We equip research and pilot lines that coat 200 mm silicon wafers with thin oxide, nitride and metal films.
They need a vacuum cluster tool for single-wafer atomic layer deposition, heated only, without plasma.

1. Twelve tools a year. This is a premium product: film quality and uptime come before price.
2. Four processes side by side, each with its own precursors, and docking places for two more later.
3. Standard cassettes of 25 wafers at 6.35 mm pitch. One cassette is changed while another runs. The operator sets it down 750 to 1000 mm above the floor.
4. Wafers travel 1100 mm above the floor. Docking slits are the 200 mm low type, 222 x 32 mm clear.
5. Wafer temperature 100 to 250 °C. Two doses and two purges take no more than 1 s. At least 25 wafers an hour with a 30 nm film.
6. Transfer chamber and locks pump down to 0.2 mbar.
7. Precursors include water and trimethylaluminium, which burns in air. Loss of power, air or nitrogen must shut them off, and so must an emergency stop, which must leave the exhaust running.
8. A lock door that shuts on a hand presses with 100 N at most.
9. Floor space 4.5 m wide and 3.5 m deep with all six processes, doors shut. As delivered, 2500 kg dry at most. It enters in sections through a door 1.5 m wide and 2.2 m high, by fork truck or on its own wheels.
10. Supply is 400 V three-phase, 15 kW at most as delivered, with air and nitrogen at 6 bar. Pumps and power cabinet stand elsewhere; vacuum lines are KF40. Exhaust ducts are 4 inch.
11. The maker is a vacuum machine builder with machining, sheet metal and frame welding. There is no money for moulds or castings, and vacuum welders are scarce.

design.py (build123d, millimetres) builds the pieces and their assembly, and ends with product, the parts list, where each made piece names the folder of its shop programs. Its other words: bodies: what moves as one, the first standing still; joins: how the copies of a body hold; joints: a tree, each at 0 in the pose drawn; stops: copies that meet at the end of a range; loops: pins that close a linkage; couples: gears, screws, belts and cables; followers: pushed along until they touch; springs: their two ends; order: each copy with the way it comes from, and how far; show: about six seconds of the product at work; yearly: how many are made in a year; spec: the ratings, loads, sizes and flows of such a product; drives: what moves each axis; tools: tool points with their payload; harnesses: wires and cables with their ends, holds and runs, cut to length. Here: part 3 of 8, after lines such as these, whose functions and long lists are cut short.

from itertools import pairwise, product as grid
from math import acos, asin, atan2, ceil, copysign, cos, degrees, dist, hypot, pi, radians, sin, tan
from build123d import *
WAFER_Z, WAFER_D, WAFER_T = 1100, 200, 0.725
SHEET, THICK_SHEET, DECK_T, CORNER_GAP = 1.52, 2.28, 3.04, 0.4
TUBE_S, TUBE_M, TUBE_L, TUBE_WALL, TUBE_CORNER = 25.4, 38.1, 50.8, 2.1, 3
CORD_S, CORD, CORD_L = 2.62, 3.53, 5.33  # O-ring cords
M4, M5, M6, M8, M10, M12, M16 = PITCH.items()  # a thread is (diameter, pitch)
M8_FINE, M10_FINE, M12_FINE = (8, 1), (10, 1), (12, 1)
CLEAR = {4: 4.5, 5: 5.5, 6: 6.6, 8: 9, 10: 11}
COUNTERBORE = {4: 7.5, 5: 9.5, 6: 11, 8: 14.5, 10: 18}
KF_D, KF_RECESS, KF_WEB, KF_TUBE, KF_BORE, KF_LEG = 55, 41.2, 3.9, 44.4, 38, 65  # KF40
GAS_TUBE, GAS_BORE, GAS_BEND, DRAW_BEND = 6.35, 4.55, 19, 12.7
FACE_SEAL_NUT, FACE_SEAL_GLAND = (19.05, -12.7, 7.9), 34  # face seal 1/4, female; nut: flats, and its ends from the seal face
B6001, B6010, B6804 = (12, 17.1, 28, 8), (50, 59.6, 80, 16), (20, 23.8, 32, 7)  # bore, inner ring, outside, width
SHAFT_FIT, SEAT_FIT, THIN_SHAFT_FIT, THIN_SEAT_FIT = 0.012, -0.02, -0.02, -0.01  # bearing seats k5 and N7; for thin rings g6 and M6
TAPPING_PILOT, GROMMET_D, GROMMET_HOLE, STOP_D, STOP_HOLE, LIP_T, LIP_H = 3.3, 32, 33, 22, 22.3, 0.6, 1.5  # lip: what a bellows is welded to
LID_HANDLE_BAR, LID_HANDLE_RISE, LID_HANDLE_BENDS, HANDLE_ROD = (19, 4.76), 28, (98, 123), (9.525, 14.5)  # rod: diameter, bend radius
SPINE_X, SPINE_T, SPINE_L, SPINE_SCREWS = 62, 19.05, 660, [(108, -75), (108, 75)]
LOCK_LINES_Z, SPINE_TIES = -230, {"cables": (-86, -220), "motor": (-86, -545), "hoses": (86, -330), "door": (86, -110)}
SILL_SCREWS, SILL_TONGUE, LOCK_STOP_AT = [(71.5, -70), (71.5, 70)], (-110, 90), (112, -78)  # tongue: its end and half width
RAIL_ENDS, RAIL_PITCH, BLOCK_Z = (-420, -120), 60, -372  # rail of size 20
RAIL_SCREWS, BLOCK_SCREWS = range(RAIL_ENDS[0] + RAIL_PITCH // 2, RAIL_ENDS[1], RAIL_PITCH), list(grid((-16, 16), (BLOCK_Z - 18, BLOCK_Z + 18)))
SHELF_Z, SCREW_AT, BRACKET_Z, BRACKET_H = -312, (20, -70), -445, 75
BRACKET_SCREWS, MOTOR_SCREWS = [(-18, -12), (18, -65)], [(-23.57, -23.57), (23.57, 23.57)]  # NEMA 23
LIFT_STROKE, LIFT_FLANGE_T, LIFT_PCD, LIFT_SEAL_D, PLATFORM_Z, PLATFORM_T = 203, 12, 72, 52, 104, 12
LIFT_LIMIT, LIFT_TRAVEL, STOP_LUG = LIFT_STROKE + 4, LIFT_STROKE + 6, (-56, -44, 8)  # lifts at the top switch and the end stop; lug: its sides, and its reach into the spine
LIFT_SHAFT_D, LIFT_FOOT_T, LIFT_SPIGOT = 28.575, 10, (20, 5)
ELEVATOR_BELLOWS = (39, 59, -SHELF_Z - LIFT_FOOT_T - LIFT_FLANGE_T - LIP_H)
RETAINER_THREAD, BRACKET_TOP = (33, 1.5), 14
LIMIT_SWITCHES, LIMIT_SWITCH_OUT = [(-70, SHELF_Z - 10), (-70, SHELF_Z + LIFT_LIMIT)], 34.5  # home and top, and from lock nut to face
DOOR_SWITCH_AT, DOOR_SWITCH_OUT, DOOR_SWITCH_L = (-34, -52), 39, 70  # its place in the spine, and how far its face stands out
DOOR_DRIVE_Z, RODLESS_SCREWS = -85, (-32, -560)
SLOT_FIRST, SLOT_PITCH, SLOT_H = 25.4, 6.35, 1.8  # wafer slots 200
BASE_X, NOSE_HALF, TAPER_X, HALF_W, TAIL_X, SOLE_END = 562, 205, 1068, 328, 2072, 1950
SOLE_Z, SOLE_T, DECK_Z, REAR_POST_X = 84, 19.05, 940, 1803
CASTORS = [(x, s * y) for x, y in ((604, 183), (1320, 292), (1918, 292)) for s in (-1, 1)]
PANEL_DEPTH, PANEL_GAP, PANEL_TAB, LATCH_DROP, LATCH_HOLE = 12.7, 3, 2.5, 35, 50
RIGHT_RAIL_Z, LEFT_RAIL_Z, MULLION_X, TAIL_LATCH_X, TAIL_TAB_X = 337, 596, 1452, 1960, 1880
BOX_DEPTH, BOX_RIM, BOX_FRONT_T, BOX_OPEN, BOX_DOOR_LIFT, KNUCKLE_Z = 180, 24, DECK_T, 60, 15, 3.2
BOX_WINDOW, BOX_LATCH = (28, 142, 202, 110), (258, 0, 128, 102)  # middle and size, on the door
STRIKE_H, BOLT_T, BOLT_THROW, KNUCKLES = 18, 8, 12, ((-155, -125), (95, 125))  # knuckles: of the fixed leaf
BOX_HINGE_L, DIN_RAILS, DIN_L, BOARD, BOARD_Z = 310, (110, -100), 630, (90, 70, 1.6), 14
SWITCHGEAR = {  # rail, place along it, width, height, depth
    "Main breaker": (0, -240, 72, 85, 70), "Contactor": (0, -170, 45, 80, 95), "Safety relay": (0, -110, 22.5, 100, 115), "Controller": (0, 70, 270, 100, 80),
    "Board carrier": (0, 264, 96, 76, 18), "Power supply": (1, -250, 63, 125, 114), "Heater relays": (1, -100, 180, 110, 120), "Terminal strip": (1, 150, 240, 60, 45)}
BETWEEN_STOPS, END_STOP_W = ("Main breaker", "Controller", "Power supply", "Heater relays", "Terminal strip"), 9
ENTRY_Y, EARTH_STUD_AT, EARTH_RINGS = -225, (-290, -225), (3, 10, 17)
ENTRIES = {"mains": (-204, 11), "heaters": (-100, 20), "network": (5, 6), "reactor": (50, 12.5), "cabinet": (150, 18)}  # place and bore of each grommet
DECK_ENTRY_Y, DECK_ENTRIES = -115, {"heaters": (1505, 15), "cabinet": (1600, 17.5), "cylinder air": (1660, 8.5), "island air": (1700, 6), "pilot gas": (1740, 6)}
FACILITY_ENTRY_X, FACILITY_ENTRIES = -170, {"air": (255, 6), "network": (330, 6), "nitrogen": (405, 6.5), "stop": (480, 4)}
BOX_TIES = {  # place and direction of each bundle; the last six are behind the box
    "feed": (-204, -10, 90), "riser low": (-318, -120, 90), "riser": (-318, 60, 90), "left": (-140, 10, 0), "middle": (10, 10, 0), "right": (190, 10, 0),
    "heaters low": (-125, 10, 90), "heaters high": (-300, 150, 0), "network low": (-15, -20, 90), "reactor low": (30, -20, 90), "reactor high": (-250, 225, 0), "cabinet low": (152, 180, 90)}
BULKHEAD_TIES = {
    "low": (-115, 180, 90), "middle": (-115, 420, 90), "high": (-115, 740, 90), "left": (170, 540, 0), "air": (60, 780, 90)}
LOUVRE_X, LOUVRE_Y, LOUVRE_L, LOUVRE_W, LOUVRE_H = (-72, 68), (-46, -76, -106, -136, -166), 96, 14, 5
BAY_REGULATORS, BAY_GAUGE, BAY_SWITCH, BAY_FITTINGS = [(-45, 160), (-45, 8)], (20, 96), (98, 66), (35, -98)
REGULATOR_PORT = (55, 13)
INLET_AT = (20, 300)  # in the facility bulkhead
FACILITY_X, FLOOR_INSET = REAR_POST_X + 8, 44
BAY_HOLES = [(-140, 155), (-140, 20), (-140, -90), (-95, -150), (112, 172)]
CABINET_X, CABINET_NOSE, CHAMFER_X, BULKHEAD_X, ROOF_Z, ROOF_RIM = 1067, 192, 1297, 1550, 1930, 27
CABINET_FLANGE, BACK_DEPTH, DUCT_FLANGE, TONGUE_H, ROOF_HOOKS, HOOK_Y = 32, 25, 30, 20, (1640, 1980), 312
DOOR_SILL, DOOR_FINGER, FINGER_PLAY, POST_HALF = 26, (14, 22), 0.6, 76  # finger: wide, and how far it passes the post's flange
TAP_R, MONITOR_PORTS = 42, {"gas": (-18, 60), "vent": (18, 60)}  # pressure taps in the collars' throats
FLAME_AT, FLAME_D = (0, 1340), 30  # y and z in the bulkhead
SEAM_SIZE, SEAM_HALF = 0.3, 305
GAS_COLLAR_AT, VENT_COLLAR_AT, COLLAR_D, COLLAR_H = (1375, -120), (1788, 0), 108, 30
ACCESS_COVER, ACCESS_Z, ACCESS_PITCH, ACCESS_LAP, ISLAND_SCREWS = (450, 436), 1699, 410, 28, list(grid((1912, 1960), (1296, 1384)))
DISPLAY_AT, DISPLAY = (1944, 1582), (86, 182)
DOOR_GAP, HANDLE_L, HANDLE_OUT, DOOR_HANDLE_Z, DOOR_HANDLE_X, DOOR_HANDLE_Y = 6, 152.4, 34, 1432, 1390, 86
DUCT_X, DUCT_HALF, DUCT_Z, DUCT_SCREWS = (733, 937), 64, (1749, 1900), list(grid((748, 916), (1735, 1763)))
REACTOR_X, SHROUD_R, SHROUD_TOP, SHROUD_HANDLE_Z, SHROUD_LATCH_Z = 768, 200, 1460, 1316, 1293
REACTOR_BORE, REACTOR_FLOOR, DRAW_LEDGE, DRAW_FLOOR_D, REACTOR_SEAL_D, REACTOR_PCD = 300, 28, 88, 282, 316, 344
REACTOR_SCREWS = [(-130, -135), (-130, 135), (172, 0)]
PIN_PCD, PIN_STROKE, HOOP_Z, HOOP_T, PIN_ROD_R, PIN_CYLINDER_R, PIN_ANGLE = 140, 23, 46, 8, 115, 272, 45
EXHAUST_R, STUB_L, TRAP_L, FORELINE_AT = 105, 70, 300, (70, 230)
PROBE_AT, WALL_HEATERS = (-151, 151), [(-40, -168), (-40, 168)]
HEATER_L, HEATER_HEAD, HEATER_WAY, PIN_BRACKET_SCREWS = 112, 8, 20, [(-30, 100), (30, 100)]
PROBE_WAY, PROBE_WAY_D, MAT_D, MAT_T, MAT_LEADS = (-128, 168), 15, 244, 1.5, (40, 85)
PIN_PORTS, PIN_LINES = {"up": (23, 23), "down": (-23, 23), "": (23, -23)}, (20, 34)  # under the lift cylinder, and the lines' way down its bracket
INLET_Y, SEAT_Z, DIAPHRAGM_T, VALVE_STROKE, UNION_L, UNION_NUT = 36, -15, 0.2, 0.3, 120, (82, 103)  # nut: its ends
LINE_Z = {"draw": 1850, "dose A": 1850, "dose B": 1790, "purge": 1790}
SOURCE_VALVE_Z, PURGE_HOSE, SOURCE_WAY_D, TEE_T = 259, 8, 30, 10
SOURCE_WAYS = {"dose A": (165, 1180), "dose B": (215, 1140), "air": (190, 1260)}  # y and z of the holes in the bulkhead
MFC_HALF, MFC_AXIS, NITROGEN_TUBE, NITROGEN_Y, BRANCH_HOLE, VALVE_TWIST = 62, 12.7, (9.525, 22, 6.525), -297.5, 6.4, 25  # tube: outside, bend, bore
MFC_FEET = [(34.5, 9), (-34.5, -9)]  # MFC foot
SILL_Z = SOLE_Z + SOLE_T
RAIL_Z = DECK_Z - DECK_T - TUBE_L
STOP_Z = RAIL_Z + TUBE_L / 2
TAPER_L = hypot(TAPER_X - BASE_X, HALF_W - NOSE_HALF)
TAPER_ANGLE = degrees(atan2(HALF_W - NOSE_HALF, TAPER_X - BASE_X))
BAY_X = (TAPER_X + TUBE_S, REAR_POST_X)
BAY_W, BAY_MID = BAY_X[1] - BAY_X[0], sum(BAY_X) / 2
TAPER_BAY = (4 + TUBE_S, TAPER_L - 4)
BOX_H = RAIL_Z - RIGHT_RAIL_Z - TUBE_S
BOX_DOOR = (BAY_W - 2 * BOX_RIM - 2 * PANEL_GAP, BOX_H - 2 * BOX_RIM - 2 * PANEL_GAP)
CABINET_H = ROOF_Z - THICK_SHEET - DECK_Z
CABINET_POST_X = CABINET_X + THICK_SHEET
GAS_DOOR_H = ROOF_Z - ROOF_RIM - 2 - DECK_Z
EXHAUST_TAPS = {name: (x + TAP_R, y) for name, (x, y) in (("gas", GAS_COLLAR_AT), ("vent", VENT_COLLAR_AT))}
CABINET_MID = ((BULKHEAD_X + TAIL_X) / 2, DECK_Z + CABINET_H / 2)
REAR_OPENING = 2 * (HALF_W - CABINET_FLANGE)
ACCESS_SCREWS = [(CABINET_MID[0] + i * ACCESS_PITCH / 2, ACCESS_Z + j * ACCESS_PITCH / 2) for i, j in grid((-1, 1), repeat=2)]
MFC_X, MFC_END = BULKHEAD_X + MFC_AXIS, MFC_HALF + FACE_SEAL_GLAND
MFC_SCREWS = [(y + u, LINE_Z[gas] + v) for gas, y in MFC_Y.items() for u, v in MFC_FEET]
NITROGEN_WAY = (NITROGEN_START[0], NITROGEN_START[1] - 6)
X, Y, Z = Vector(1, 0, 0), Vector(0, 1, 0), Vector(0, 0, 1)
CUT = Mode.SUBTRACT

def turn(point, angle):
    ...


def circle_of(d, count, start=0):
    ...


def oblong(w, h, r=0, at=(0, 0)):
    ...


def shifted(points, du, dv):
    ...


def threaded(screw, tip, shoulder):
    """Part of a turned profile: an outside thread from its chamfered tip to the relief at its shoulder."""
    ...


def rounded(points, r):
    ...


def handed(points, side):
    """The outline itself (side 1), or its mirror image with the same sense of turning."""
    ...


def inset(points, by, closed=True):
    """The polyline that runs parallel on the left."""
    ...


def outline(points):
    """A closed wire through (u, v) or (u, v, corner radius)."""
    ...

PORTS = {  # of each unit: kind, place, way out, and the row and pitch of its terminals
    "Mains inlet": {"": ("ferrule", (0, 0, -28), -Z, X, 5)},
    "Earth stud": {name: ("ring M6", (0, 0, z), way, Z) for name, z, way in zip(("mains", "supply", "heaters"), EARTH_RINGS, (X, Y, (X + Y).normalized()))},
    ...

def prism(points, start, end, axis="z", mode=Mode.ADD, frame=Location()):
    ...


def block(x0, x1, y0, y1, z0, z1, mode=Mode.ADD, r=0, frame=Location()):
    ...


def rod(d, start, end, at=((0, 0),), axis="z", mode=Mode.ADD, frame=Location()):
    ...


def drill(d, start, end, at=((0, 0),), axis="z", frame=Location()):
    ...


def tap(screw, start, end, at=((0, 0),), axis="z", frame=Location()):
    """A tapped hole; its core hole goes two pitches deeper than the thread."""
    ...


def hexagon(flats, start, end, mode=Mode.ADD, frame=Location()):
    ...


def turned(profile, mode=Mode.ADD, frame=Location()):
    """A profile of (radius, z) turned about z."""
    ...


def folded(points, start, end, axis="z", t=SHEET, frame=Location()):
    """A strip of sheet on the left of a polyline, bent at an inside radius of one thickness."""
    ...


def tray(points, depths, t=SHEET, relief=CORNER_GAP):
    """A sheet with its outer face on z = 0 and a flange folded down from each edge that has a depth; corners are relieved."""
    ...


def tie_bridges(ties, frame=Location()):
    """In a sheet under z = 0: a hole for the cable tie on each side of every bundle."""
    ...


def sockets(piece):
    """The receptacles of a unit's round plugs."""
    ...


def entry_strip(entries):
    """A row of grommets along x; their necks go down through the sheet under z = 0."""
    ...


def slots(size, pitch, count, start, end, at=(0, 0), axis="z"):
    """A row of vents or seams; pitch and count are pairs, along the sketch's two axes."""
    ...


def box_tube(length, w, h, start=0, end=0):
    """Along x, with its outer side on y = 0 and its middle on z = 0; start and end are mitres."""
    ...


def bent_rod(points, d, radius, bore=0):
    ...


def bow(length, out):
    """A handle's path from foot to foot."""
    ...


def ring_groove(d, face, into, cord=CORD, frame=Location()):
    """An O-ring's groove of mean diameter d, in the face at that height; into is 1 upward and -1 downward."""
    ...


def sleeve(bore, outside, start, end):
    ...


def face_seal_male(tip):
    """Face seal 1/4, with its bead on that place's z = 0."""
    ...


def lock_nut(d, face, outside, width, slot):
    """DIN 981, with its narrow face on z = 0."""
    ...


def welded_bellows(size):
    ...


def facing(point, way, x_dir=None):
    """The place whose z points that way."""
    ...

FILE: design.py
def make_elevator_spine():
    with BuildPart() as part:
        back = SPINE_X + SPINE_T
        prism([(SPINE_X, 0), (SPINE_X, -SPINE_L), (back, -SPINE_L), (back, -19), (122, -19), (122, 0)], -100, 100, "y")
        drill(CLEAR[8], -19, 0, SPINE_SCREWS)
        tap(M5, SPINE_X, back, [(0, z) for z in RAIL_SCREWS], "x")
        tap(M6, SPINE_X, back, [(0, z) for z in RODLESS_SCREWS], "x")
        tap(M8_FINE, SPINE_X, back, LIMIT_SWITCHES, "x")
        tap(M12_FINE, SPINE_X, back, [DOOR_SWITCH_AT], "x")
        y0, y1, reach = STOP_LUG
        block(y0 - 6, y1 + 6, SHELF_Z - 20, SHELF_Z + LIFT_TRAVEL, 0, reach + 1, CUT, 5, facing((SPINE_X, 0, 0), X, Y))  # its ends stop the carriage's lug
        drill(CLEAR[6], SPINE_X, back, SPINE_TIES.values(), "x")
        drill(CLEAR[6], SPINE_X, back, shifted(BRACKET_SCREWS, SCREW_AT[1], BRACKET_Z), "x")
        tap(M6, -SPINE_L, 14 - SPINE_L, SILL_SCREWS)
    return part.part


def make_limit_switch():
    """Inductive; its face, at z = 0, sees the carriage's edge."""
    with BuildPart() as part:
        rod(M8_FINE[0], 0, 46)
        hexagon(13, LIMIT_SWITCH_OUT, LIMIT_SWITCH_OUT + 4)
    return part.part


def make_door_safety_switch():
    """Inductive; its face, at z = 0, sees the door's slide only while the door covers the doorway. Without it the elevator has no torque."""
    with BuildPart() as part:
        rod(M12_FINE[0], 0, DOOR_SWITCH_L)
        hexagon(17, DOOR_SWITCH_OUT + SPINE_T, DOOR_SWITCH_OUT + SPINE_T + 4)
    return part.part


def make_lock_sill():
    """The lock stands on it when it is off the hub: on two feet in front, and on two runners that reach behind its centre of gravity."""
    with BuildPart() as part:
        folded([(232, -38), (232, 0), (-232, 0), (-232, -38)], 40, 160, "x", 4.76)
        for x0, x1 in ((40, 105), (150, 160)):
            block(x0, x1, -240, 240, -40, -24, CUT)  # long enough to lie on the die
        end, half = SILL_TONGUE
        folded([(half, -38), (half, 0), (-half, 0), (-half, -38)], end, 28, "x", 4.76)
        block(28, 40, 12 - half, half - 12, -4.76, 0)
        drill(CLEAR[6], -5, 0, SILL_SCREWS)
    return part.part


def make_guide_rail():
    with BuildPart() as part:
        half = [(0, 10), (-6, 10), (-9, 7.5), (-12, 10), (-17.5, 10)]
        prism(half + handed(half, -1), *RAIL_ENDS)
        drill(CLEAR[5], -18, 0, [(0, z) for z in RAIL_SCREWS], "x")
        drill(COUNTERBORE[5], -18, -9, [(0, z) for z in RAIL_SCREWS], "x")
    return part.part


def make_guide_block():
    with BuildPart() as part:
        half = [(0, 10.05), (-6, 10.05), (-9, 7.55), (-12, 10.05), (-17.55, 10.05)]
        block(-30, -4.6, -22, 22, -38, 38)
        prism(half + handed(half, -1), -38, 38, mode=CUT)
        drill(5, -30, -21, shifted(BLOCK_SCREWS, 0, -BLOCK_Z), "x")
    return part.part


def make_elevator_carriage():
    with BuildPart() as part:
        face, (y0, y1, reach) = SPINE_X - 30, STOP_LUG
        prism([(-32, -98, 8), (46, -98, 8), (46, y0, 6), (SPINE_X + reach, y0, 1), (SPINE_X + reach, y1, 1), (face, y1, 6), (face, 32), (-32, 32, 8)], -20, 0)
        block(face - 12, face, -28, 28, -98, -20)
        drill(M12[0] + 0.2, -20, 0)
        drill(28.1, -20, 0, [SCREW_AT])
        tap(M5, 0, -20, shifted(circle_of(38, 2, 90), *SCREW_AT))
        drill(CLEAR[5], 0, face, shifted(BLOCK_SCREWS, 0, -SHELF_Z), "x")
    return part.part


def make_ball_screw():
    with BuildPart() as part:
        turned([(0, -35), (5, -35), (5, -14), (6, -14), (6, 0), (8, 0), (8, 375), (0, 375)])
    return part.part


def make_screw_nut():
    with BuildPart() as part:
        lock_nut(M12_FINE[0], 17, 22, 4, 3)
    return part.part


def make_ball_nut():
    with BuildPart() as part:
        turned([(8.05, -10), (24, -10), (24, 0), (14, 0), (14, 32), (8.05, 32)])
        drill(CLEAR[5], -10, 0, circle_of(38, 2, 90))
    return part.part


def make_motor_bracket():
    with BuildPart() as part:
        back = SPINE_X - SCREW_AT[0]
        block(-30, back, -30, 30, -BRACKET_H, BRACKET_TOP)
        prism(oblong(36, 40, 10, (0, -37)), -30, 30, "y", CUT)
        tap(RETAINER_THREAD, BRACKET_TOP, 4)
        drill(B6001[2] + SEAT_FIT, -B6001[3], BRACKET_TOP)
        drill(24, -22, 0)
        drill(38.2, -BRACKET_H, 3 - BRACKET_H)  # NEMA 23 pilot
        drill(28, -BRACKET_H, -52)
        tap(M5, -BRACKET_H, 9 - BRACKET_H, MOTOR_SCREWS)
        tap(M6, back, back - 13, BRACKET_SCREWS, "x")
    return part.part


def make_bearing_retainer():
    """Clamps the outer ring of the ball screw's bearing, which lies under z = 0."""
    with BuildPart() as part:
        r = RETAINER_THREAD[0] / 2
        turned([(10, 0), (13.7, 0, -0.3), (13.7, 6.5), (r, 6.5, -1), (r, BRACKET_TOP, -1), (10, BRACKET_TOP, -0.3)])
        drill(3, BRACKET_TOP - 4, BRACKET_TOP, circle_of(25.5, 2))  # for a pin spanner
    return part.part


def make_elevator_motor_case():
    with BuildPart() as part:
        block(-28.5, 28.5, -28.5, 28.5, -5, 0, r=4)
        prism(circle_of(60, 8, 22.5), -118, -5)
        rod(38.1, 0, 1.6)
        drill(8.1, -100, 2)
        drill(CLEAR[5], -5, 0, MOTOR_SCREWS)
    return part.part


def make_elevator_motor_shaft():
    with BuildPart() as part:
        rod(8, -99.9, 36)
    return part.part


def make_shaft_coupling():
    with BuildPart() as part:
        turned([(4, 0), (12.5, 0), (12.5, 30), (5, 30), (5, 15), (4, 15)])
        for z in (0, 21):
            block(0, 13, -0.5, 0.5, z, z + 9, CUT)
    return part.part


def make_elevator_flange():
    with BuildPart() as part:
        bore, rim, low = ELEVATOR_BELLOWS[0] / 2, ELEVATOR_BELLOWS[1] / 2, -LIFT_FLANGE_T
        turned([(bore, 0, -0.5), (43, 0, -0.5), (43, low, -0.5), (rim, low), (rim, low - LIP_H), (rim - LIP_T, low - LIP_H), (rim - LIP_T, low), (bore, low)])
        ring_groove(LIFT_SEAL_D, 0, -1)
        drill(CLEAR[5], -LIFT_FLANGE_T, 0, circle_of(LIFT_PCD, 3, 60))
    return part.part


def make_elevator_o_ring():
    with BuildPart() as part:
        Torus(LIFT_SEAL_D / 2, CORD / 2)
    return part.part


def make_elevator_bellows():
    with BuildPart() as part:
        welded_bellows(ELEVATOR_BELLOWS)
    return part.part


def make_elevator_foot():
    """Closes the bellows' lower end, and is clamped to the carriage by a nut, whichever way the bellows has it face."""
    with BuildPart() as part:
        turned([(0, -33), *threaded(M12, -33, -14), (M12[0] / 2, -14), (M12[0] / 2, 0), (30, 0, -0.5), (30, LIFT_FOOT_T), (0, LIFT_FOOT_T)])
        drill(LIFT_SPIGOT[0], LIFT_FOOT_T - LIFT_SPIGOT[1] - 0.5, LIFT_FOOT_T)
        drill(4, -33, LIFT_FOOT_T)  # vents the socket to the air side
    return part.part


def make_elevator_shaft():
    with BuildPart() as part:
        top, spigot, r = PLATFORM_Z - SHELF_Z - LIFT_FOOT_T, LIFT_SPIGOT[0] / 2 - 0.05, LIFT_SHAFT_D / 2
        turned([(0, -LIFT_SPIGOT[1]), (spigot, -LIFT_SPIGOT[1], -0.5), (spigot, 0), (r, 0), (r, top, -0.5), (0, top)])
        tap(M8, top, top - 16)
    return part.part


def make_cassette_platform():
    """It turns about its screw until the cassette faces the blade, and is then clamped on the shaft's end."""
    with BuildPart() as part:
        block(-76, 111, -121, 121, 0, PLATFORM_T + 3, r=24)
        block(-70.3, 105.3, -115.3, 115.3, PLATFORM_T, PLATFORM_T + 3, CUT, r=20)
        drill(M8[0] + 0.2, 0, PLATFORM_T)
        drill(COUNTERBORE[8], 3.5, PLATFORM_T)
    return part.part


def make_cassette():
    with BuildPart() as part:
        def throat(half):
            return [(-80, -half), (half, -half, half - 0.5), (half, half, half - 0.5), (-80, half)]

        block(-70, 105, -115, 115, 0, 203, r=20)
        prism(throat(93), 10, 196, mode=CUT)
        block(0, 110, -54, 54, 10, 196, CUT)
        with BuildSketch(*[Plane.XY.offset(SLOT_FIRST - SLOT_H / 2 + k * SLOT_PITCH) for k in range(25)]):
            add(Face(outline(throat(WAFER_D / 2 + 1))))
        extrude(amount=SLOT_H, mode=CUT)
    return part.part


# ======== Process module: frame and panels ========
def base_plan(end):
    half = [(end, HALF_W), (TAPER_X, HALF_W), (BASE_X, NOSE_HALF)]
    return shifted(half + handed(half, -1), -REACTOR_X, 0)


def on_side(side, x, z, depth=0):
    """A place on the module's left (1) or right (-1) wall, with y up and z outward."""
    return facing((x, side * (HALF_W - depth), z), Y * side, X * -side)


def on_taper(side, along, z):
    return Pos(BASE_X, side * NOSE_HALF) * Rot(Z=side * TAPER_ANGLE) * facing((along, 0, z), Y * side, X * -side)


def tab_holes(place, w, depth=PANEL_DEPTH):
    """Where the tabs of a lift-out panel stand, from the reactor's axis."""
    spots = [(place * Pos(s * (w / 2 - PANEL_GAP - SHEET / 2), 0, 4 - depth)).position for s in (1, -1)]
    return [(p.X - REACTOR_X, p.Y) for p in spots]


def tail_socket(side):
    return oblong(24.4, 14, 4, (TAIL_TAB_X - REACTOR_X, side * HALF_W))


def lift_out_panel(w, h, tabs=True, depth=PANEL_DEPTH):
    """For an opening w by h, about the middle of its lower edge. Two tabs stand in the sill and a latch grips the rail above."""
    half = w / 2 - PANEL_GAP
    tray([(-half, 0), (half, 0), (half, h - PANEL_GAP), (-half, h - PANEL_GAP)], [depth] * 4)
    drill(LATCH_HOLE, -SHEET, 0, [(0, h - LATCH_DROP)])
    for side in (1, -1):
        if tabs:
            block(side * (half - SHEET), side * half, -PANEL_TAB, 5, -depth, 8 - depth)
        else:  # ears between the posts
            block(side * (half - 5), side * (w / 2 - 0.2), 0, SHEET, -PANEL_DEPTH, -4.7)


def make_sole_plate():
    with BuildPart() as part:
        prism(base_plan(SOLE_END), 0, SOLE_T)
        prism(rounded(inset(base_plan(REAR_POST_X + 50), 55), 25), 0, SOLE_T, mode=CUT)
        block(REAR_POST_X + 50 - REACTOR_X, TAIL_X, -250, 250, 0, SOLE_T, CUT, r=25)  # facility lines rise here
        drill(12, 0, SOLE_T, shifted(CASTORS, -REACTOR_X, 0))
        tabs = tab_holes(on_side(-1, BAY_MID, 0), BAY_W) + tab_holes(on_side(1, (BAY_X[0] + MULLION_X) / 2, 0), MULLION_X - BAY_X[0])
        for side in (1, -1):
            tabs += tab_holes(on_taper(side, sum(TAPER_BAY) / 2, 0), TAPER_BAY[1] - TAPER_BAY[0])
        drill(8.5, SOLE_T - 5, SOLE_T, tabs)
        for side in (1, -1):
            prism(tail_socket(side), SOLE_T - 3, SOLE_T, mode=CUT)
    return part.part


def make_castor():
    with BuildPart() as part:
        turned([(0, 0), (25, 0), (25, 12), (14, 16), (14, 26), (34, 30), (38, 44), (38, 66), (30, 74), (36, 76), (36, SOLE_Z), (0, SOLE_Z)])
        prism([(0, 30), (48, 22, 8), (62, 44, 12), (30, 72), (0, 72)], -21, 21, "y")
        rod(52, -14, 14, [(46, 32)], "y")
        block(-40, 10, -40, -30, 46, 58, CUT)
        block(-40, 10, 30, 40, 46, 58, CUT)
        rod(12, SOLE_Z, SOLE_Z + 18)
    return part.part


def make_frame_post():
    with BuildPart() as part:
        box_tube(RAIL_Z - SILL_Z, TUBE_M, TUBE_S)
    return part.part


def make_mullion():
    with BuildPart() as part:
        box_tube(LEFT_RAIL_Z - SILL_Z, TUBE_M, TUBE_S)
    return part.part


def make_middle_rail():
    with BuildPart() as part:
        box_tube(BAY_W, TUBE_M, TUBE_S)
    return part.part


def make_nose_rail():
    with BuildPart() as part:
        box_tube(2 * NOSE_HALF, TUBE_M, TUBE_L, (90 - TAPER_ANGLE) / 2, (90 - TAPER_ANGLE) / 2)
    return part.part


def make_taper_rail():
    with BuildPart() as part:
        box_tube(TAPER_L, TUBE_M, TUBE_L, (90 - TAPER_ANGLE) / 2, TAPER_ANGLE / 2)
    return part.part


def make_side_rail():
    with BuildPart() as part:
        box_tube(TAIL_X - 2 * DECK_T - TAPER_X, TUBE_M, TUBE_L, TAPER_ANGLE / 2)
    return part.part


def make_frame_liner():
    """The nose wall, the floor and the facility bulkhead, folded from one sheet."""
    with BuildPart() as part:
        high, nose, rear, relief, module = RAIL_Z - SILL_Z, BASE_X + 4 - REACTOR_X, FACILITY_X + SHEET - REACTOR_X, 3 * SHEET, Pos(-REACTOR_X, 0, -SILL_Z)
        narrow, wide = NOSE_HALF - FLOOR_INSET, HALF_W - FLOOR_INSET
        half = [(rear - relief, wide), (TAPER_X + 5 - REACTOR_X, wide), (nose + relief, narrow)]
        prism(half + handed(half, -1), 0, SHEET)
        folded([(nose + 20, high), (nose, high), (nose, 0), (nose + relief, 0)], -narrow, narrow, "y")
        block(nose, nose + SHEET, TUBE_M - NOSE_HALF - 2, NOSE_HALF - TUBE_M + 2, relief, high - relief)
        folded([(rear - relief, 0), (rear, 0), (rear, high - SHEET), (rear + 20, high - SHEET)], -wide, wide, "y")
        block(rear - SHEET, rear, TUBE_S - HALF_W, HALF_W - TUBE_S, relief, high - relief)
        for d, places in ((KF_D + 3, [(-FORELINE_AT[0], FORELINE_AT[1] - SILL_Z)]), (30, [INLET_AT]), (GROMMET_HOLE, [(FACILITY_ENTRY_X, y) for y, _ in FACILITY_ENTRIES.values()])):
            drill(d, -SHEET, 0, places, frame=module * FACILITY)
    return part.part


def make_deck():
    """Its rear edge is folded down into an apron, which ties the side rails and is the stop button's panel."""
    with BuildPart() as part:
        tail = TAIL_X - REACTOR_X
        prism(base_plan(TAIL_X - 3 * DECK_T), -DECK_T, 0)
        folded([(tail, RAIL_Z - DECK_Z), (tail, 0), (tail - 3 * DECK_T, 0)], -HALF_W, HALF_W, "y", DECK_T)
        drill(STOP_HOLE, tail - DECK_T, tail, [(0, STOP_Z - DECK_Z)], "x")
        drill(CLEAR[8], -DECK_T, 0, REACTOR_SCREWS)
        drill(REACTOR_BORE, -DECK_T, 0)
        drill(GROMMET_HOLE, -DECK_T, 0, shifted([NITROGEN_WAY, *((x, DECK_ENTRY_Y) for x, _ in DECK_ENTRIES.values())], -REACTOR_X, 0))
        drill(HEATER_WAY, -DECK_T, 0, [*WALL_HEATERS, PROBE_WAY])
        drill(28, -DECK_T, 0, [turn((PIN_CYLINDER_R, 0), PIN_ANGLE)])
        drill(26, -DECK_T, 0, [turn((PIN_CYLINDER_R + PIN_LINES[0], side * PIN_LINES[1]), PIN_ANGLE) for side in (1, -1)])
        drill(8.5, -DECK_T, 0, tab_holes(facing((TAIL_X, 0, 0), X, Y), REAR_OPENING, BACK_DEPTH))
    return part.part


def make_deck_entry():
    with BuildPart() as part:
        entry_strip({name: (x - BULKHEAD_X, bore) for name, (x, bore) in DECK_ENTRIES.items()})
    return part.part


def make_facility_entry():
    with BuildPart() as part:
        entry_strip(FACILITY_ENTRIES)
    return part.part


def make_taper_panel():
    with BuildPart() as part:
        lift_out_panel(TAPER_BAY[1] - TAPER_BAY[0], RAIL_Z - SILL_Z)
    return part.part


def make_low_panel_right():
    with BuildPart() as part:
        lift_out_panel(BAY_W, RIGHT_RAIL_Z - SILL_Z)
    return part.part


def make_low_panel_left():
    with BuildPart() as part:
        lift_out_panel(MULLION_X - BAY_X[0], LEFT_RAIL_Z - SILL_Z)
    return part.part


def make_high_panel_left():
    with BuildPart() as part:
        lift_out_panel(BAY_W, RAIL_Z - LEFT_RAIL_Z, tabs=False)
    return part.part


def make_tail_cover():
    with BuildPart() as part:
        front = REAR_POST_X + TUBE_M + PANEL_GAP - TAIL_X
        folded([(front, -HALF_W), (0, -HALF_W), (0, HALF_W), (front, HALF_W)], 0, RAIL_Z - SILL_Z - PANEL_GAP)
        drill(LATCH_HOLE, -HALF_W, HALF_W, [(TAIL_LATCH_X - TAIL_X, RAIL_Z - SILL_Z - LATCH_DROP)], "y")
        for side in (1, -1):  # tabs in the sole
            prism(oblong(24, SHEET, at=(TAIL_TAB_X - TAIL_X, side * (HALF_W - SHEET / 2))), -PANEL_TAB, 0)
    return part.part

def make_panel_latch():
    with BuildPart() as part:
        turned([(0, 0), (21, 0), (23, 3), (28, 3), (30, 0), (LATCH_HOLE / 2, 0), (LATCH_HOLE / 2, -11), (4, -11), (4, -TUBE_M), (0, -TUBE_M)])
        block(-18, 18, -4, 4, 0, 3, r=2)
        block(-6, 6, -4, LATCH_DROP + 7, -TUBE_M - 3, -TUBE_M)  # the cam lies behind the rail
        block(-3, 3, 0, LATCH_DROP - 0.2, -TUBE_M, 5 - TUBE_M)  # and its step under it
    return part.part


def make_utility_panel():
    with BuildPart() as part:
        prism(oblong(REAR_POST_X - MULLION_X, LEFT_RAIL_Z - SILL_Z + 20, at=(0, 10)), -SHEET, 0)
        drill(30.5, -SHEET, 0, [*BAY_REGULATORS, BAY_GAUGE, BAY_SWITCH, BAY_FITTINGS])
        drill(50, -SHEET, 0, BAY_HOLES)
    return part.part


def make_regulator():
    with BuildPart() as part:
        back, top = REGULATOR_PORT
        turned([(0, -70), (15.25, -70), (15.25, 0), (38, 0), (38, 8), (26, 14), (24, 34, 4), (0, 34)])
        for side in (1, -1):
            block(-16, 16, side * top, side * 16, -70, -35, CUT)
        drill(6, -70, 4 - back)  # from the facility
        drill(5, 0, top, [(0, -back)], "y")
        drill(M5[0], -6, 0, frame=facing(*PORTS["Regulator"]["branch"][1:]))  # on the inlet side, plugged when not in use
    return part.part


def make_pressure_gauge():
    with BuildPart() as part:
        turned([(0, -30), (15.25, -30), (15.25, 0), (33, 0), (33, 22), (26, 22), (26, 17), (0, 17)])
    return part.part


def make_pressure_switch():
    with BuildPart() as part:
        block(-20, 20, -40, 40, 0, 28, r=4)
        rod(14, 28, 31, [(0, -18)])
        rod(30.5, -25, 0)
        sockets("Pressure switch")
    return part.part


def make_air_manifold():
    with BuildPart() as part:
        block(-90, 90, -28, 28, 0, 14, r=4)
        rod(18, 14, 32, list(grid((-60, 0, 60), (-14, 14))))
        rod(30.5, -25, 0)
    return part.part


# ======== Electric box; about the middle of its door, with y up and z outward ========
def make_electric_box():
    """Its back is z = 0."""
    with BuildPart() as part:
        tray(oblong(BAY_W - 8, BOX_H), [BOX_DEPTH - BOX_FRONT_T] * 4)
        drill(GROMMET_HOLE, 0, SHEET, [(x, ENTRY_Y) for x, _ in ENTRIES.values()], frame=Rot(Y=180))
        tie_bridges(BOX_TIES, Rot(Y=180))
    return part.part


def make_cable_entry():
    with BuildPart() as part:
        entry_strip(ENTRIES)
    return part.part


def make_earth_stud():
    with BuildPart() as part:
        rod(20, 0, 3)
        rod(M6[0], 3, 26)
        for z in EARTH_RINGS:
            hexagon(10, z + 2, z + 7)
    return part.part


def make_mains_inlet():
    with BuildPart() as part:
        turned([(0, -28), (15, -28), (15, 0), (24, 0), (24, 4), (20, 4), (20, 30), (16, 30), (16, 10), (0, 10)])  # M40
        rod(3.6, 10, 24, circle_of(18, 5))
    return part.part


def make_stop_button():
    """For a panel 1 to 6 thick. Its contacts lie within its barrel, and it is locked from behind."""
    with BuildPart() as part:
        turned([(0, -48), (STOP_D / 2, -48), (STOP_D / 2, 0), (15, 0), (15, 8), (9, 8), (9, 16), (20, 16), (20, 26, 7), (0, 26)])
    return part.part


def make_box_front():
    with BuildPart() as part:
        t, edge = BOX_FRONT_T, BAY_W / 2 - BOX_RIM
        prism(oblong(BAY_W, BOX_H), -t, 0)
        prism(oblong(BAY_W - 2 * BOX_RIM, BOX_H - 2 * BOX_RIM), -t, 0, mode=CUT)
        block(edge, edge + 2.5 * t, -20 - t, 20 + t, -t, 0, CUT)
        folded([(edge + 3 * t, 0), (edge, 0), (edge, -STRIKE_H)], -20, 20, "y", t)  # strike for the bolt
    return part.part


def box_door_sheet():
    tray(oblong(*BOX_DOOR), [PANEL_DEPTH] * 4)
    prism(oblong(*BOX_WINDOW[2:], 3, BOX_WINDOW[:2]), -SHEET, 0, mode=CUT)
    prism(oblong(BOX_LATCH[2] - 20, BOX_LATCH[3] - 20, 0, BOX_LATCH[:2]), -SHEET, 0, mode=CUT)
    w, h = BOX_DOOR
    block(-w / 2, 8 - w / 2, h / 2 - BOX_DOOR_LIFT, h / 2, -PANEL_DEPTH, -3 * SHEET, CUT)  # so that the open door lifts off
    drill(5, -SHEET, 0, [(-267, 205), (-247, 205), *grid((-153, 152), (-5, -205))])


def make_box_door():
    with BuildPart() as part:
        box_door_sheet()
        for x, y in grid(LOUVRE_X, LOUVRE_Y):  # louvres, open downward
            for lower, mode in ((0, Mode.ADD), (SHEET, CUT)):
                with BuildSketch(Plane.XY.offset(-lower)):
                    with Locations((x, y)):
                        Rectangle(LOUVRE_L, LOUVRE_W)
                with BuildSketch(Plane.XY.offset(LOUVRE_H - lower)):
                    with Locations((x, y + 0.1 - LOUVRE_W / 2)):
                        Rectangle(LOUVRE_L - 2 * LOUVRE_H, 0.2)
                loft(mode=mode)
        for y in LOUVRE_Y:  # the lips' sheared edges
            prism(shifted([(0, -0.9), (0.4, 0.1), (0, 0.1)], y - LOUVRE_W / 2, LOUVRE_H), -BOX_DOOR[0] / 2, BOX_DOOR[0] / 2, "x", CUT)
    return part.part


def make_box_window():
    with BuildPart() as part:
        prism(oblong(BOX_WINDOW[2] + 24, BOX_WINDOW[3] + 24, 4), -3, 0)
    return part.part


def make_box_hinge_fixed_leaf():
    """About the pins, which stand along y."""
    with BuildPart() as part:
        half, back = BOX_HINGE_L / 2, -KNUCKLE_Z - BOX_FRONT_T
        for y0, y1 in KNUCKLES:
            rod(6, y0, y1, axis="y")
            rod(3.5, y1, y1 + BOX_DOOR_LIFT - 1, axis="y")
            block(-1.5, 0, y0, y1, back, 0)
        prism([(0, -4), (-1.5, -4), (-1.5, back), (-18, back), (-18, back - 2), (0, back - 2)], -half, half, "y")
    return part.part


def make_box_hinge_door_leaf():
    """Its lug lands on the box's front when the door is open."""
    with BuildPart() as part:
        (_, low), (gap, high) = KNUCKLES
        for y0, y1 in ((low, gap - BOX_DOOR_LIFT - 1), (high, BOX_HINGE_L / 2)):
            rod(6, y0, y1, axis="y")
            block(0.2, 1.5, y0, y1, -15, 0)
            prism([turn(p, -BOX_OPEN) for p in ((0, 2), (-9, -1.5), (-9, -KNUCKLE_Z), (-3, -KNUCKLE_Z), (-1, -2.5))], y0, y1, "y")
            drill(3.6, y0, y0 + BOX_DOOR_LIFT, axis="y")
        block(0.2, 1.5, low, high, -15, -4)
    return part.part


def make_paddle_latch_case():
    with BuildPart() as part:
        w, h = BOX_LATCH[2:]
        prism(oblong(w, h, 4), 0, 2)
        prism([(10 - w / 2, 0), (22 - w / 2, -29), (w / 2 - 10, -29), (w / 2 - 10, 0)], 10 - h / 2, h / 2 - 10, "y")
        prism(oblong(w - 34, h - 26, 3), -10, 2, mode=CUT)
        block(-20, 42, -32, 32, -10, 1, r=3)
        rod(18, 1, 3, [(10, 0)])
        block(-30, w / 2, -10.1, 10.1, -STRIKE_H - BOLT_T - 0.1, 0.1 - STRIKE_H, CUT)
    return part.part


def make_paddle_latch_bolt():
    with BuildPart() as part:
        edge = BOX_DOOR[0] / 2 - BOX_LATCH[0]
        block(-18, edge + BOLT_THROW + 2, -10, 10, -STRIKE_H - BOLT_T, -STRIKE_H)
    return part.part


def make_din_rail():
    with BuildPart() as part:
        half = [(13.5, 0), (13.5, 6.5), (17.5, 6.5), (17.5, 7.5), (12.5, 7.5), (12.5, 1)]
        prism(half + [(-y, z) for y, z in half[::-1]], -DIN_L / 2, DIN_L / 2, "x")
    return part.part


def rail_clip():
    """For a DIN rail 35 whose top is z = 0."""
    block(-DIN_L, DIN_L, -17.5, 17.5, -1, 0, CUT)
    block(-DIN_L, DIN_L, -16.7, 16.7, -4, 0, CUT)


def rail_device(name, poles=0):
    """A housing with terminal shoulders and a screw's well in each for every pole; gives its sizes"""
    w, h, depth = SWITCHGEAR[name][2:]
    half = [(h / 2, -4), (h / 2, 0.7 * depth), (0.3 * h, 0.7 * depth), (0.3 * h, depth)]
    prism(half + [(-y, z) for y, z in half[::-1]], -w / 2, w / 2, "x")
    if name in BETWEEN_STOPS:
        for side in (1, -1):
            block(side * w / 2, side * (w / 2 + END_STOP_W), -22, 22, -4, 30)
            drill(5, 24, 30, [(side * (w + END_STOP_W) / 2, 0)])
    rail_clip()
    if poles:
        drill(min(6, 0.7 * w / poles), 0.7 * depth - 4, depth, [((k + 0.5) * w / poles - w / 2, side * 0.4 * h) for k in range(poles) for side in (1, -1)])
    return w, h, depth


def make_main_breaker():
    with BuildPart() as part:
        w, _, depth = rail_device("Main breaker", 4)
        prism([(-6, depth), (6, depth), (14, depth + 12), (8, depth + 14)], 3 - w / 2, w / 2 - 3, "x")  # toggle
    return part.part


def make_contactor():
    with BuildPart() as part:
        *_, depth = rail_device("Contactor", 4)
        block(-8, 8, -5, 5, depth - 3, depth, CUT)  # armature's flag
    return part.part


def make_safety_relay():
    with BuildPart() as part:
        rail_device("Safety relay", 4)
    return part.part


def make_power_supply():
    with BuildPart() as part:
        w, h, depth = rail_device("Power supply", 4)
        for side in (1, -1):
            slots((w - 16, 3), (0, 7), (1, 4), side * h / 2, side * (h / 2 - 3), (0, 0.5 * depth), "y")  # vents
    return part.part


def make_controller():
    with BuildPart() as part:
        w, h, depth = rail_device("Controller")
        slots((1, h), (w / 8, 0), (7, 1), depth - 8, depth)  # between its cards
        block(-6, 6, -3.5, 3.5, -14, 0, CUT, frame=facing(*PORTS["Controller"]["network"][1:]))  # RJ45
    return part.part


def make_heater_relays():
    with BuildPart() as part:
        w, h, depth = rail_device("Heater relays")
        slots((9, h), (w / 15, 0), (14, 1), 0.75 * depth, depth)  # between its fins
    return part.part


def make_terminal_strip():
    with BuildPart() as part:
        w, h, depth = rail_device("Terminal strip")
        slots((1, h), (w / 10, 0), (9, 1), depth - 6, depth)  # between its groups
    return part.part


def make_board_carrier():
    """The board lies on a ledge, under two barbs."""
    with BuildPart() as part:
        (w, h, depth), (long, high, thick) = SWITCHGEAR["Board carrier"][2:], BOARD
        prism(oblong(w, h, 2), -4, depth)
        prism(oblong(long - 3, high - 3), BOARD_Z - 6, depth, mode=CUT)
        prism(oblong(long + 0.4, high + 0.4), BOARD_Z, depth, mode=CUT)
        for side in (1, -1):
            prism([(side * (high / 2 + 0.2), BOARD_Z + thick), (side * (high / 2 - 0.5), BOARD_Z + thick), (side * (high / 2 + 0.2), depth)], -20, 20, "x")
        rail_clip()
    return part.part


def make_valve_driver_board():
    with BuildPart() as part:
        prism(oblong(*BOARD[:2]), 0, BOARD[2])
    return part.part


# ======== Gas cabinet and duct ========
def make_cabinet_shell():
    """The bulkhead and both sides of the gas panel's room, about the middle of the bulkhead's foot."""
    with BuildPart() as part:
        back, inner, relief, module = TAIL_X - BULKHEAD_X, HALF_W - CABINET_FLANGE, 3 * SHEET, Pos(-BULKHEAD_X, 0, -DECK_Z)
        half = [(back, inner), (back, HALF_W), (-SHEET, HALF_W)]
        folded(half + handed(half, -1), relief, CABINET_H - relief)
        block(-SHEET, 0, relief - HALF_W, HALF_W - relief, 0, CABINET_H)
        block(2 * SHEET, back - relief, -HALF_W, SHEET - HALF_W, relief, CABINET_H)
        for flange in ([(inner, 0), (HALF_W, 0), (HALF_W, relief)], [(-HALF_W, relief), (-HALF_W, 0), (-inner, 0)], [(HALF_W, CABINET_H - relief), (HALF_W, CABINET_H), (inner, CABINET_H)]):
            folded(flange, 2 * SHEET, back - relief, "x")
        # right side
        prism(oblong(*(size - 2 * ACCESS_LAP for size in ACCESS_COVER), 10, (CABINET_MID[0], ACCESS_Z)), -HALF_W, -inner, "y", CUT, module)
        drill(TAPPING_PILOT, -HALF_W, -inner, ACCESS_SCREWS[::2], "y", module)
        drill(CLEAR[4], -HALF_W, -inner, ACCESS_SCREWS[1::2], "y", module)
        # left side
        for x in ROOF_HOOKS:
            prism(oblong(32, 8, 0, (x - 12 - BULKHEAD_X, HOOK_Y - 3)), CABINET_H - SHEET, CABINET_H, mode=CUT)
        drill(CLEAR[4], inner, HALF_W, ISLAND_SCREWS, "y", module)
        prism(oblong(DISPLAY[0] - 8, DISPLAY[1] - 8, at=DISPLAY_AT), inner, HALF_W, "y", CUT, module)
        # bulkhead
        block(-INLET_Y - 10, 0, LINE_Z["purge"] - DECK_Z - 12, CABINET_H + 20, -SHEET, 0, CUT, 8, module * BULKHEAD)
        tie_bridges(BULKHEAD_TIES, module * BULKHEAD)
        for d, places in ((20.5, [(s * (HALF_W - 55), DOOR_HANDLE_Z) for s in (1, -1)]), (SOURCE_WAY_D, SOURCE_WAYS.values()), (CLEAR[4], MFC_SCREWS), (FLAME_D + 0.5, [FLAME_AT])):
            drill(d, BULKHEAD_X - SHEET, BULKHEAD_X, places, "x", module)
    return part.part


def make_access_cover():
    """Over the flow controllers."""
    with BuildPart() as part:
        prism(oblong(*ACCESS_COVER, 4), 0, SHEET)
        drill(5, 0, SHEET, shifted(ACCESS_SCREWS, -CABINET_MID[0], -ACCESS_Z))
    return part.part


def make_cabinet_back():
    with BuildPart() as part:
        lift_out_panel(REAR_OPENING, CABINET_H - TUBE_L, depth=BACK_DEPTH)
        with BuildSketch():  # air inlet
            with Locations((0, 120)), GridLocations(90, 16, 5, 6):
                SlotOverall(70, 6)
        extrude(amount=-SHEET, mode=CUT)
    return part.part


def make_roof():
    """Coated apart, and put on over the finished gas lines: it hooks into the left side, and the access cover's upper screws hold its right flange.
    Its rear edge is folded into the header that the back's latch grips."""
    with BuildPart() as part:
        t, frame, header = THICK_SHEET, Pos(-CHAMFER_X, 0), REAR_OPENING / 2 - CORNER_GAP
        half = shifted([(BULKHEAD_X - SHEET, HALF_W), (CHAMFER_X, HALF_W), (CABINET_X, CABINET_NOSE)], -CHAMFER_X, 0)
        tray(half + handed(half, -1), [ROOF_RIM] * 5 + [0], t, t)
        block(BULKHEAD_X - 10, TAIL_X - 2.5 * t, SHEET + 2 * t - HALF_W, HOOK_Y - 2 * t, -t, 0, frame=frame)
        folded([(TAIL_X - TUBE_M, -t - TUBE_L), (TAIL_X, -t - TUBE_L), (TAIL_X, 0), (TAIL_X - TUBE_M, 0)], -header, header, "y", t, frame)
        folded([(20 - HALF_W, 0), (SHEET - HALF_W, 0), (SHEET - HALF_W, -34)], BULKHEAD_X + 20, TAIL_X - 10, "x", t, frame)
        drill(M4[0], -HALF_W, 10 - HALF_W, [(x, z - ROOF_Z) for x, z in ACCESS_SCREWS[1::2]], "y", frame)
        for x in ROOF_HOOKS:
            folded([(HOOK_Y, -18), (HOOK_Y, 0), (HOOK_Y - 20, 0)], x - 15, x + 3, "x", t, frame)
            block(x + 3, x + 15, HOOK_Y - t, HOOK_Y, -18, -5, frame=frame)
        drill(COLLAR_D - 6, -t, 0, [GAS_COLLAR_AT, VENT_COLLAR_AT], frame=frame)
        for x, y in EXHAUST_TAPS.values():  # an ear in each throat takes the fitting of a sensing hose
            block(x - 7, x + 20, y - 7, y + 7, -t, 0, r=6, frame=frame)
        drill(M5[0], -t, 0, EXHAUST_TAPS.values(), frame=frame)
        prism(oblong(SEAM_SIZE, 2 * SEAM_HALF, at=(BULKHEAD_X, 0)), -SEAM_SIZE, 0, mode=CUT, frame=frame)  # the seam over the bulkhead is scored in one sheet
    return part.part


def make_gas_collar():
    with BuildPart() as part:
        sleeve(COLLAR_D - 4, COLLAR_D, 0, COLLAR_H)
        sleeve(COLLAR_D - 4, COLLAR_D + 6, 0, 3)
    return part.part


def make_vent_collar():
    with BuildPart() as part:
        sleeve(COLLAR_D - 6, COLLAR_D, 0, COLLAR_H)
        sleeve(COLLAR_D - 6, COLLAR_D + 30, 0, 2)
    return part.part


def make_cabinet_post():
    """A channel behind the doors' meeting edges. The gas lines lie in its notch, and the doors' fingers in the slots of its flanges."""
    with BuildPart() as part:
        folded([(CABINET_FLANGE, POST_HALF), (0, POST_HALF), (0, -POST_HALF), (CABINET_FLANGE, -POST_HALF)], 0, CABINET_H - 2 * THICK_SHEET)
        block(-1, 4, -INLET_Y - 20, INLET_Y + 20, DUCT_Z[0] + 12 - DECK_Z, CABINET_H, CUT)
        back = CABINET_X + DOOR_SILL - CABINET_POST_X
        for top in (SHEET, GAS_DOOR_H):  # the door stands on the deck; the slots leave its height room to stray
            block(back - DOOR_FINGER[0] - FINGER_PLAY, back + FINGER_PLAY, -POST_HALF, POST_HALF, top - SHEET - 2, top + 2, CUT)
    return part.part


def gas_door(side):
    """Each facet is flanged at foot and head, so that it stands by itself. It slides on over the deck: the nose's flanges end in fingers that enter the post,
    and its tongue enters the guard lock. Unlocked, it is drawn away by its two handles."""
    rear, nose, relief, (wide, long) = BULKHEAD_X - SHEET - 2 - CHAMFER_X, CABINET_X - CHAMFER_X, 3 * SHEET, DOOR_FINGER
    line = [(rear, HALF_W - 16), (rear, HALF_W), (0, HALF_W), (nose, CABINET_NOSE)]
    folded(handed([*line, (nose, 1)], side), DOOR_GAP, GAS_DOOR_H / 2)
    for a, b in pairwise(handed([*line[1:], (nose, POST_HALF)], side)):
        edge, end = facing(a, Z, Vector(b) - Vector(a)), dist(a, b) - relief
        folded([(0, DOOR_GAP), (0, 0), (relief, 0)], relief, end, "x", frame=edge)
        prism([(relief, relief), (end, relief), (end - wide, DOOR_SILL), (relief + wide, DOOR_SILL)], 0, SHEET, frame=edge)
    finger = [(0, 20), (relief - DOOR_SILL, relief), (-wide, relief), (-wide, -long / 2), (4 - wide, -long), (-4, -long), (0, -long / 2)]
    prism(handed(shifted(finger, nose + DOOR_SILL, POST_HALF), side), 0, SHEET)
    mirror(about=Plane.XY.offset(GAS_DOOR_H / 2))
    block(nose - 1, nose + 3, 0, side * (DUCT_HALF + 4), DUCT_Z[0] - 4 - DECK_Z, GAS_DOOR_H, CUT)
    prism(oblong(30, TONGUE_H, 3, (side * (HALF_W - 22), DOOR_HANDLE_Z - DECK_Z)), rear - SHEET, rear, "x")
    drill(8, rear - SHEET, rear, [(side * (HALF_W - 28), DOOR_HANDLE_Z - DECK_Z)], "x")


def make_gas_door_left():
    with BuildPart() as part:
        gas_door(1)
    return part.part


def make_gas_door_right():
    with BuildPart() as part:
        gas_door(-1)
    return part.part


def make_door_interlock():
    with BuildPart() as part:
        block(-16, 55 - SHEET, -14, 14, 8, 30, r=2)
        block(-16, 37, -16, 16, 0, 30, r=2)
        block(16, 37, -TONGUE_H / 2 - 3, TONGUE_H / 2 + 3, 0.5, 3.5 + SHEET, CUT)  # for the door's tongue, with room for the welded cabinet to stray
        rod(20.5, -10, 0)
        sockets("Door interlock")
    return part.part


def make_pull_handle():
    with BuildPart() as part:
        bent_rod(bow(HANDLE_L, HANDLE_OUT), *HANDLE_ROD)
    return part.part


def make_exhaust_monitor():
    """Reads the suction in each collar's throat against the room's air; its contact opens when either fails."""
    with BuildPart() as part:
        prism(oblong(*DISPLAY, 3), 0, 2)
        for side in (1, -1):
            prism(oblong(DISPLAY[0] - 4, DISPLAY[1] / 2 - 6, 2, (0, side * DISPLAY[1] / 4)), 2, 8)
        prism(oblong(DISPLAY[0] - 8, DISPLAY[1] - 8), -60, 0)
        drill(M5[0], -60, -54, MONITOR_PORTS.values())
        sockets("Exhaust monitor")
    return part.part


def make_flame_detector():
    """Looks through the bulkhead at the canisters' valves and unions."""
    with BuildPart() as part:
        turned([(0, -30), (FLAME_D / 2, -30), (FLAME_D / 2, 0), (20, 0), (20, 22, -2), (12, 22), (10, 19), (0, 19)])
        sockets("Flame detector")
    return part.part


def make_valve_island():
    with BuildPart() as part:
        block(-36, 36, -60, 60, -55, 0, r=3)
        slots((72, 1), (0, 12), (1, 9), -55, -46)  # between its stations
        drill(4, -10, 0, list(grid((-24, 24), (-44, 44))))
        sockets("Valve island")
    return part.part


def make_flow_controller():
    """124 over its seal faces. Only the glands are welded to the lines: their nuts run back 26, and the controller lifts out."""
    with BuildPart() as part:
        block(-40, 40, -14, 14, 0, 2 * MFC_AXIS)
        block(-38, 38, -13, 13, 2 * MFC_AXIS, 115, r=3)
        for side in (1, -1):
            face = facing((side * MFC_HALF, 0, MFC_AXIS), X * side, Y)
            face_seal_male(face)
            hexagon(*FACE_SEAL_NUT, frame=face)
            rod(GAS_TUBE, 0, FACE_SEAL_GLAND, frame=face)
        drill(GAS_BORE, -MFC_END, MFC_END, [(0, MFC_AXIS)], "x")
        drill(M4[0], 0, 8, MFC_FEET)
        prism(oblong(17, 8.5, 2), 109, 115, mode=CUT)  # D-sub 9
    return part.part


def make_duct_back():
    """About the inner corner of the duct. Its flanges take the screws of the sides."""
    with BuildPart() as part:
        t, half, low, reach = THICK_SHEET, DUCT_HALF - SHEET, SHROUD_TOP - 5 - DUCT_Z[0], CABINET_POST_X - DUCT_X[1]
        folded([(0, low), (0, 0), (reach, 0)], 2 * t + CORNER_GAP - half, half - 2 * t - CORNER_GAP, "y", t)
        block(DUCT_FLANGE, reach, -half, half, 0, t)
        folded([(-DUCT_FLANGE, -half), (0, -half), (0, half), (-DUCT_FLANGE, half)], low, -2 * t, t=t)
        for side in (1, -1):
            block(-DUCT_FLANGE, -12, side * (half - t), side * half, -10, 22)
        drill(M4[0], -half, half, shifted(DUCT_SCREWS, -DUCT_X[1], -DUCT_Z[0]), "y")
    return part.part


def make_duct_front():
    """Front and top, about their corner. Its flanges take the screws of the sides."""
    with BuildPart() as part:
        t, half, low, reach = THICK_SHEET, DUCT_HALF - SHEET, SHROUD_TOP - 5 - DUCT_Z[1], CABINET_POST_X - DUCT_X[0]
        folded([(reach, 0), (0, 0), (0, low)], 2 * t + CORNER_GAP - half, half - 2 * t - CORNER_GAP, "y", t)
        block(3 * t, reach, -half, half, -t, 0)
        folded([(DUCT_FLANGE, half), (0, half), (0, -half), (DUCT_FLANGE, -half)], low, -3 * t, t=t)
        drill(M4[0], -half, half, shifted(DUCT_SCREWS, -DUCT_X[0], -DUCT_Z[1]), "y")
    return part.part


def make_duct_side():
    with BuildPart() as part:
        low, end = SHROUD_TOP - 5, CABINET_X + 1
        shape = [(DUCT_X[0], low), (DUCT_X[1], low), (DUCT_X[1], DUCT_Z[0], THICK_SHEET), (end, DUCT_Z[0]), (end, DUCT_Z[1]), (DUCT_X[0], DUCT_Z[1], 2 * THICK_SHEET)]
        prism(shifted(shape, -DUCT_X[0], -DUCT_Z[0]), -SHEET / 2, SHEET / 2)
        drill(CLEAR[4], -1, 1, shifted(DUCT_SCREWS, -DUCT_X[0], -DUCT_Z[0]))
    return part.part
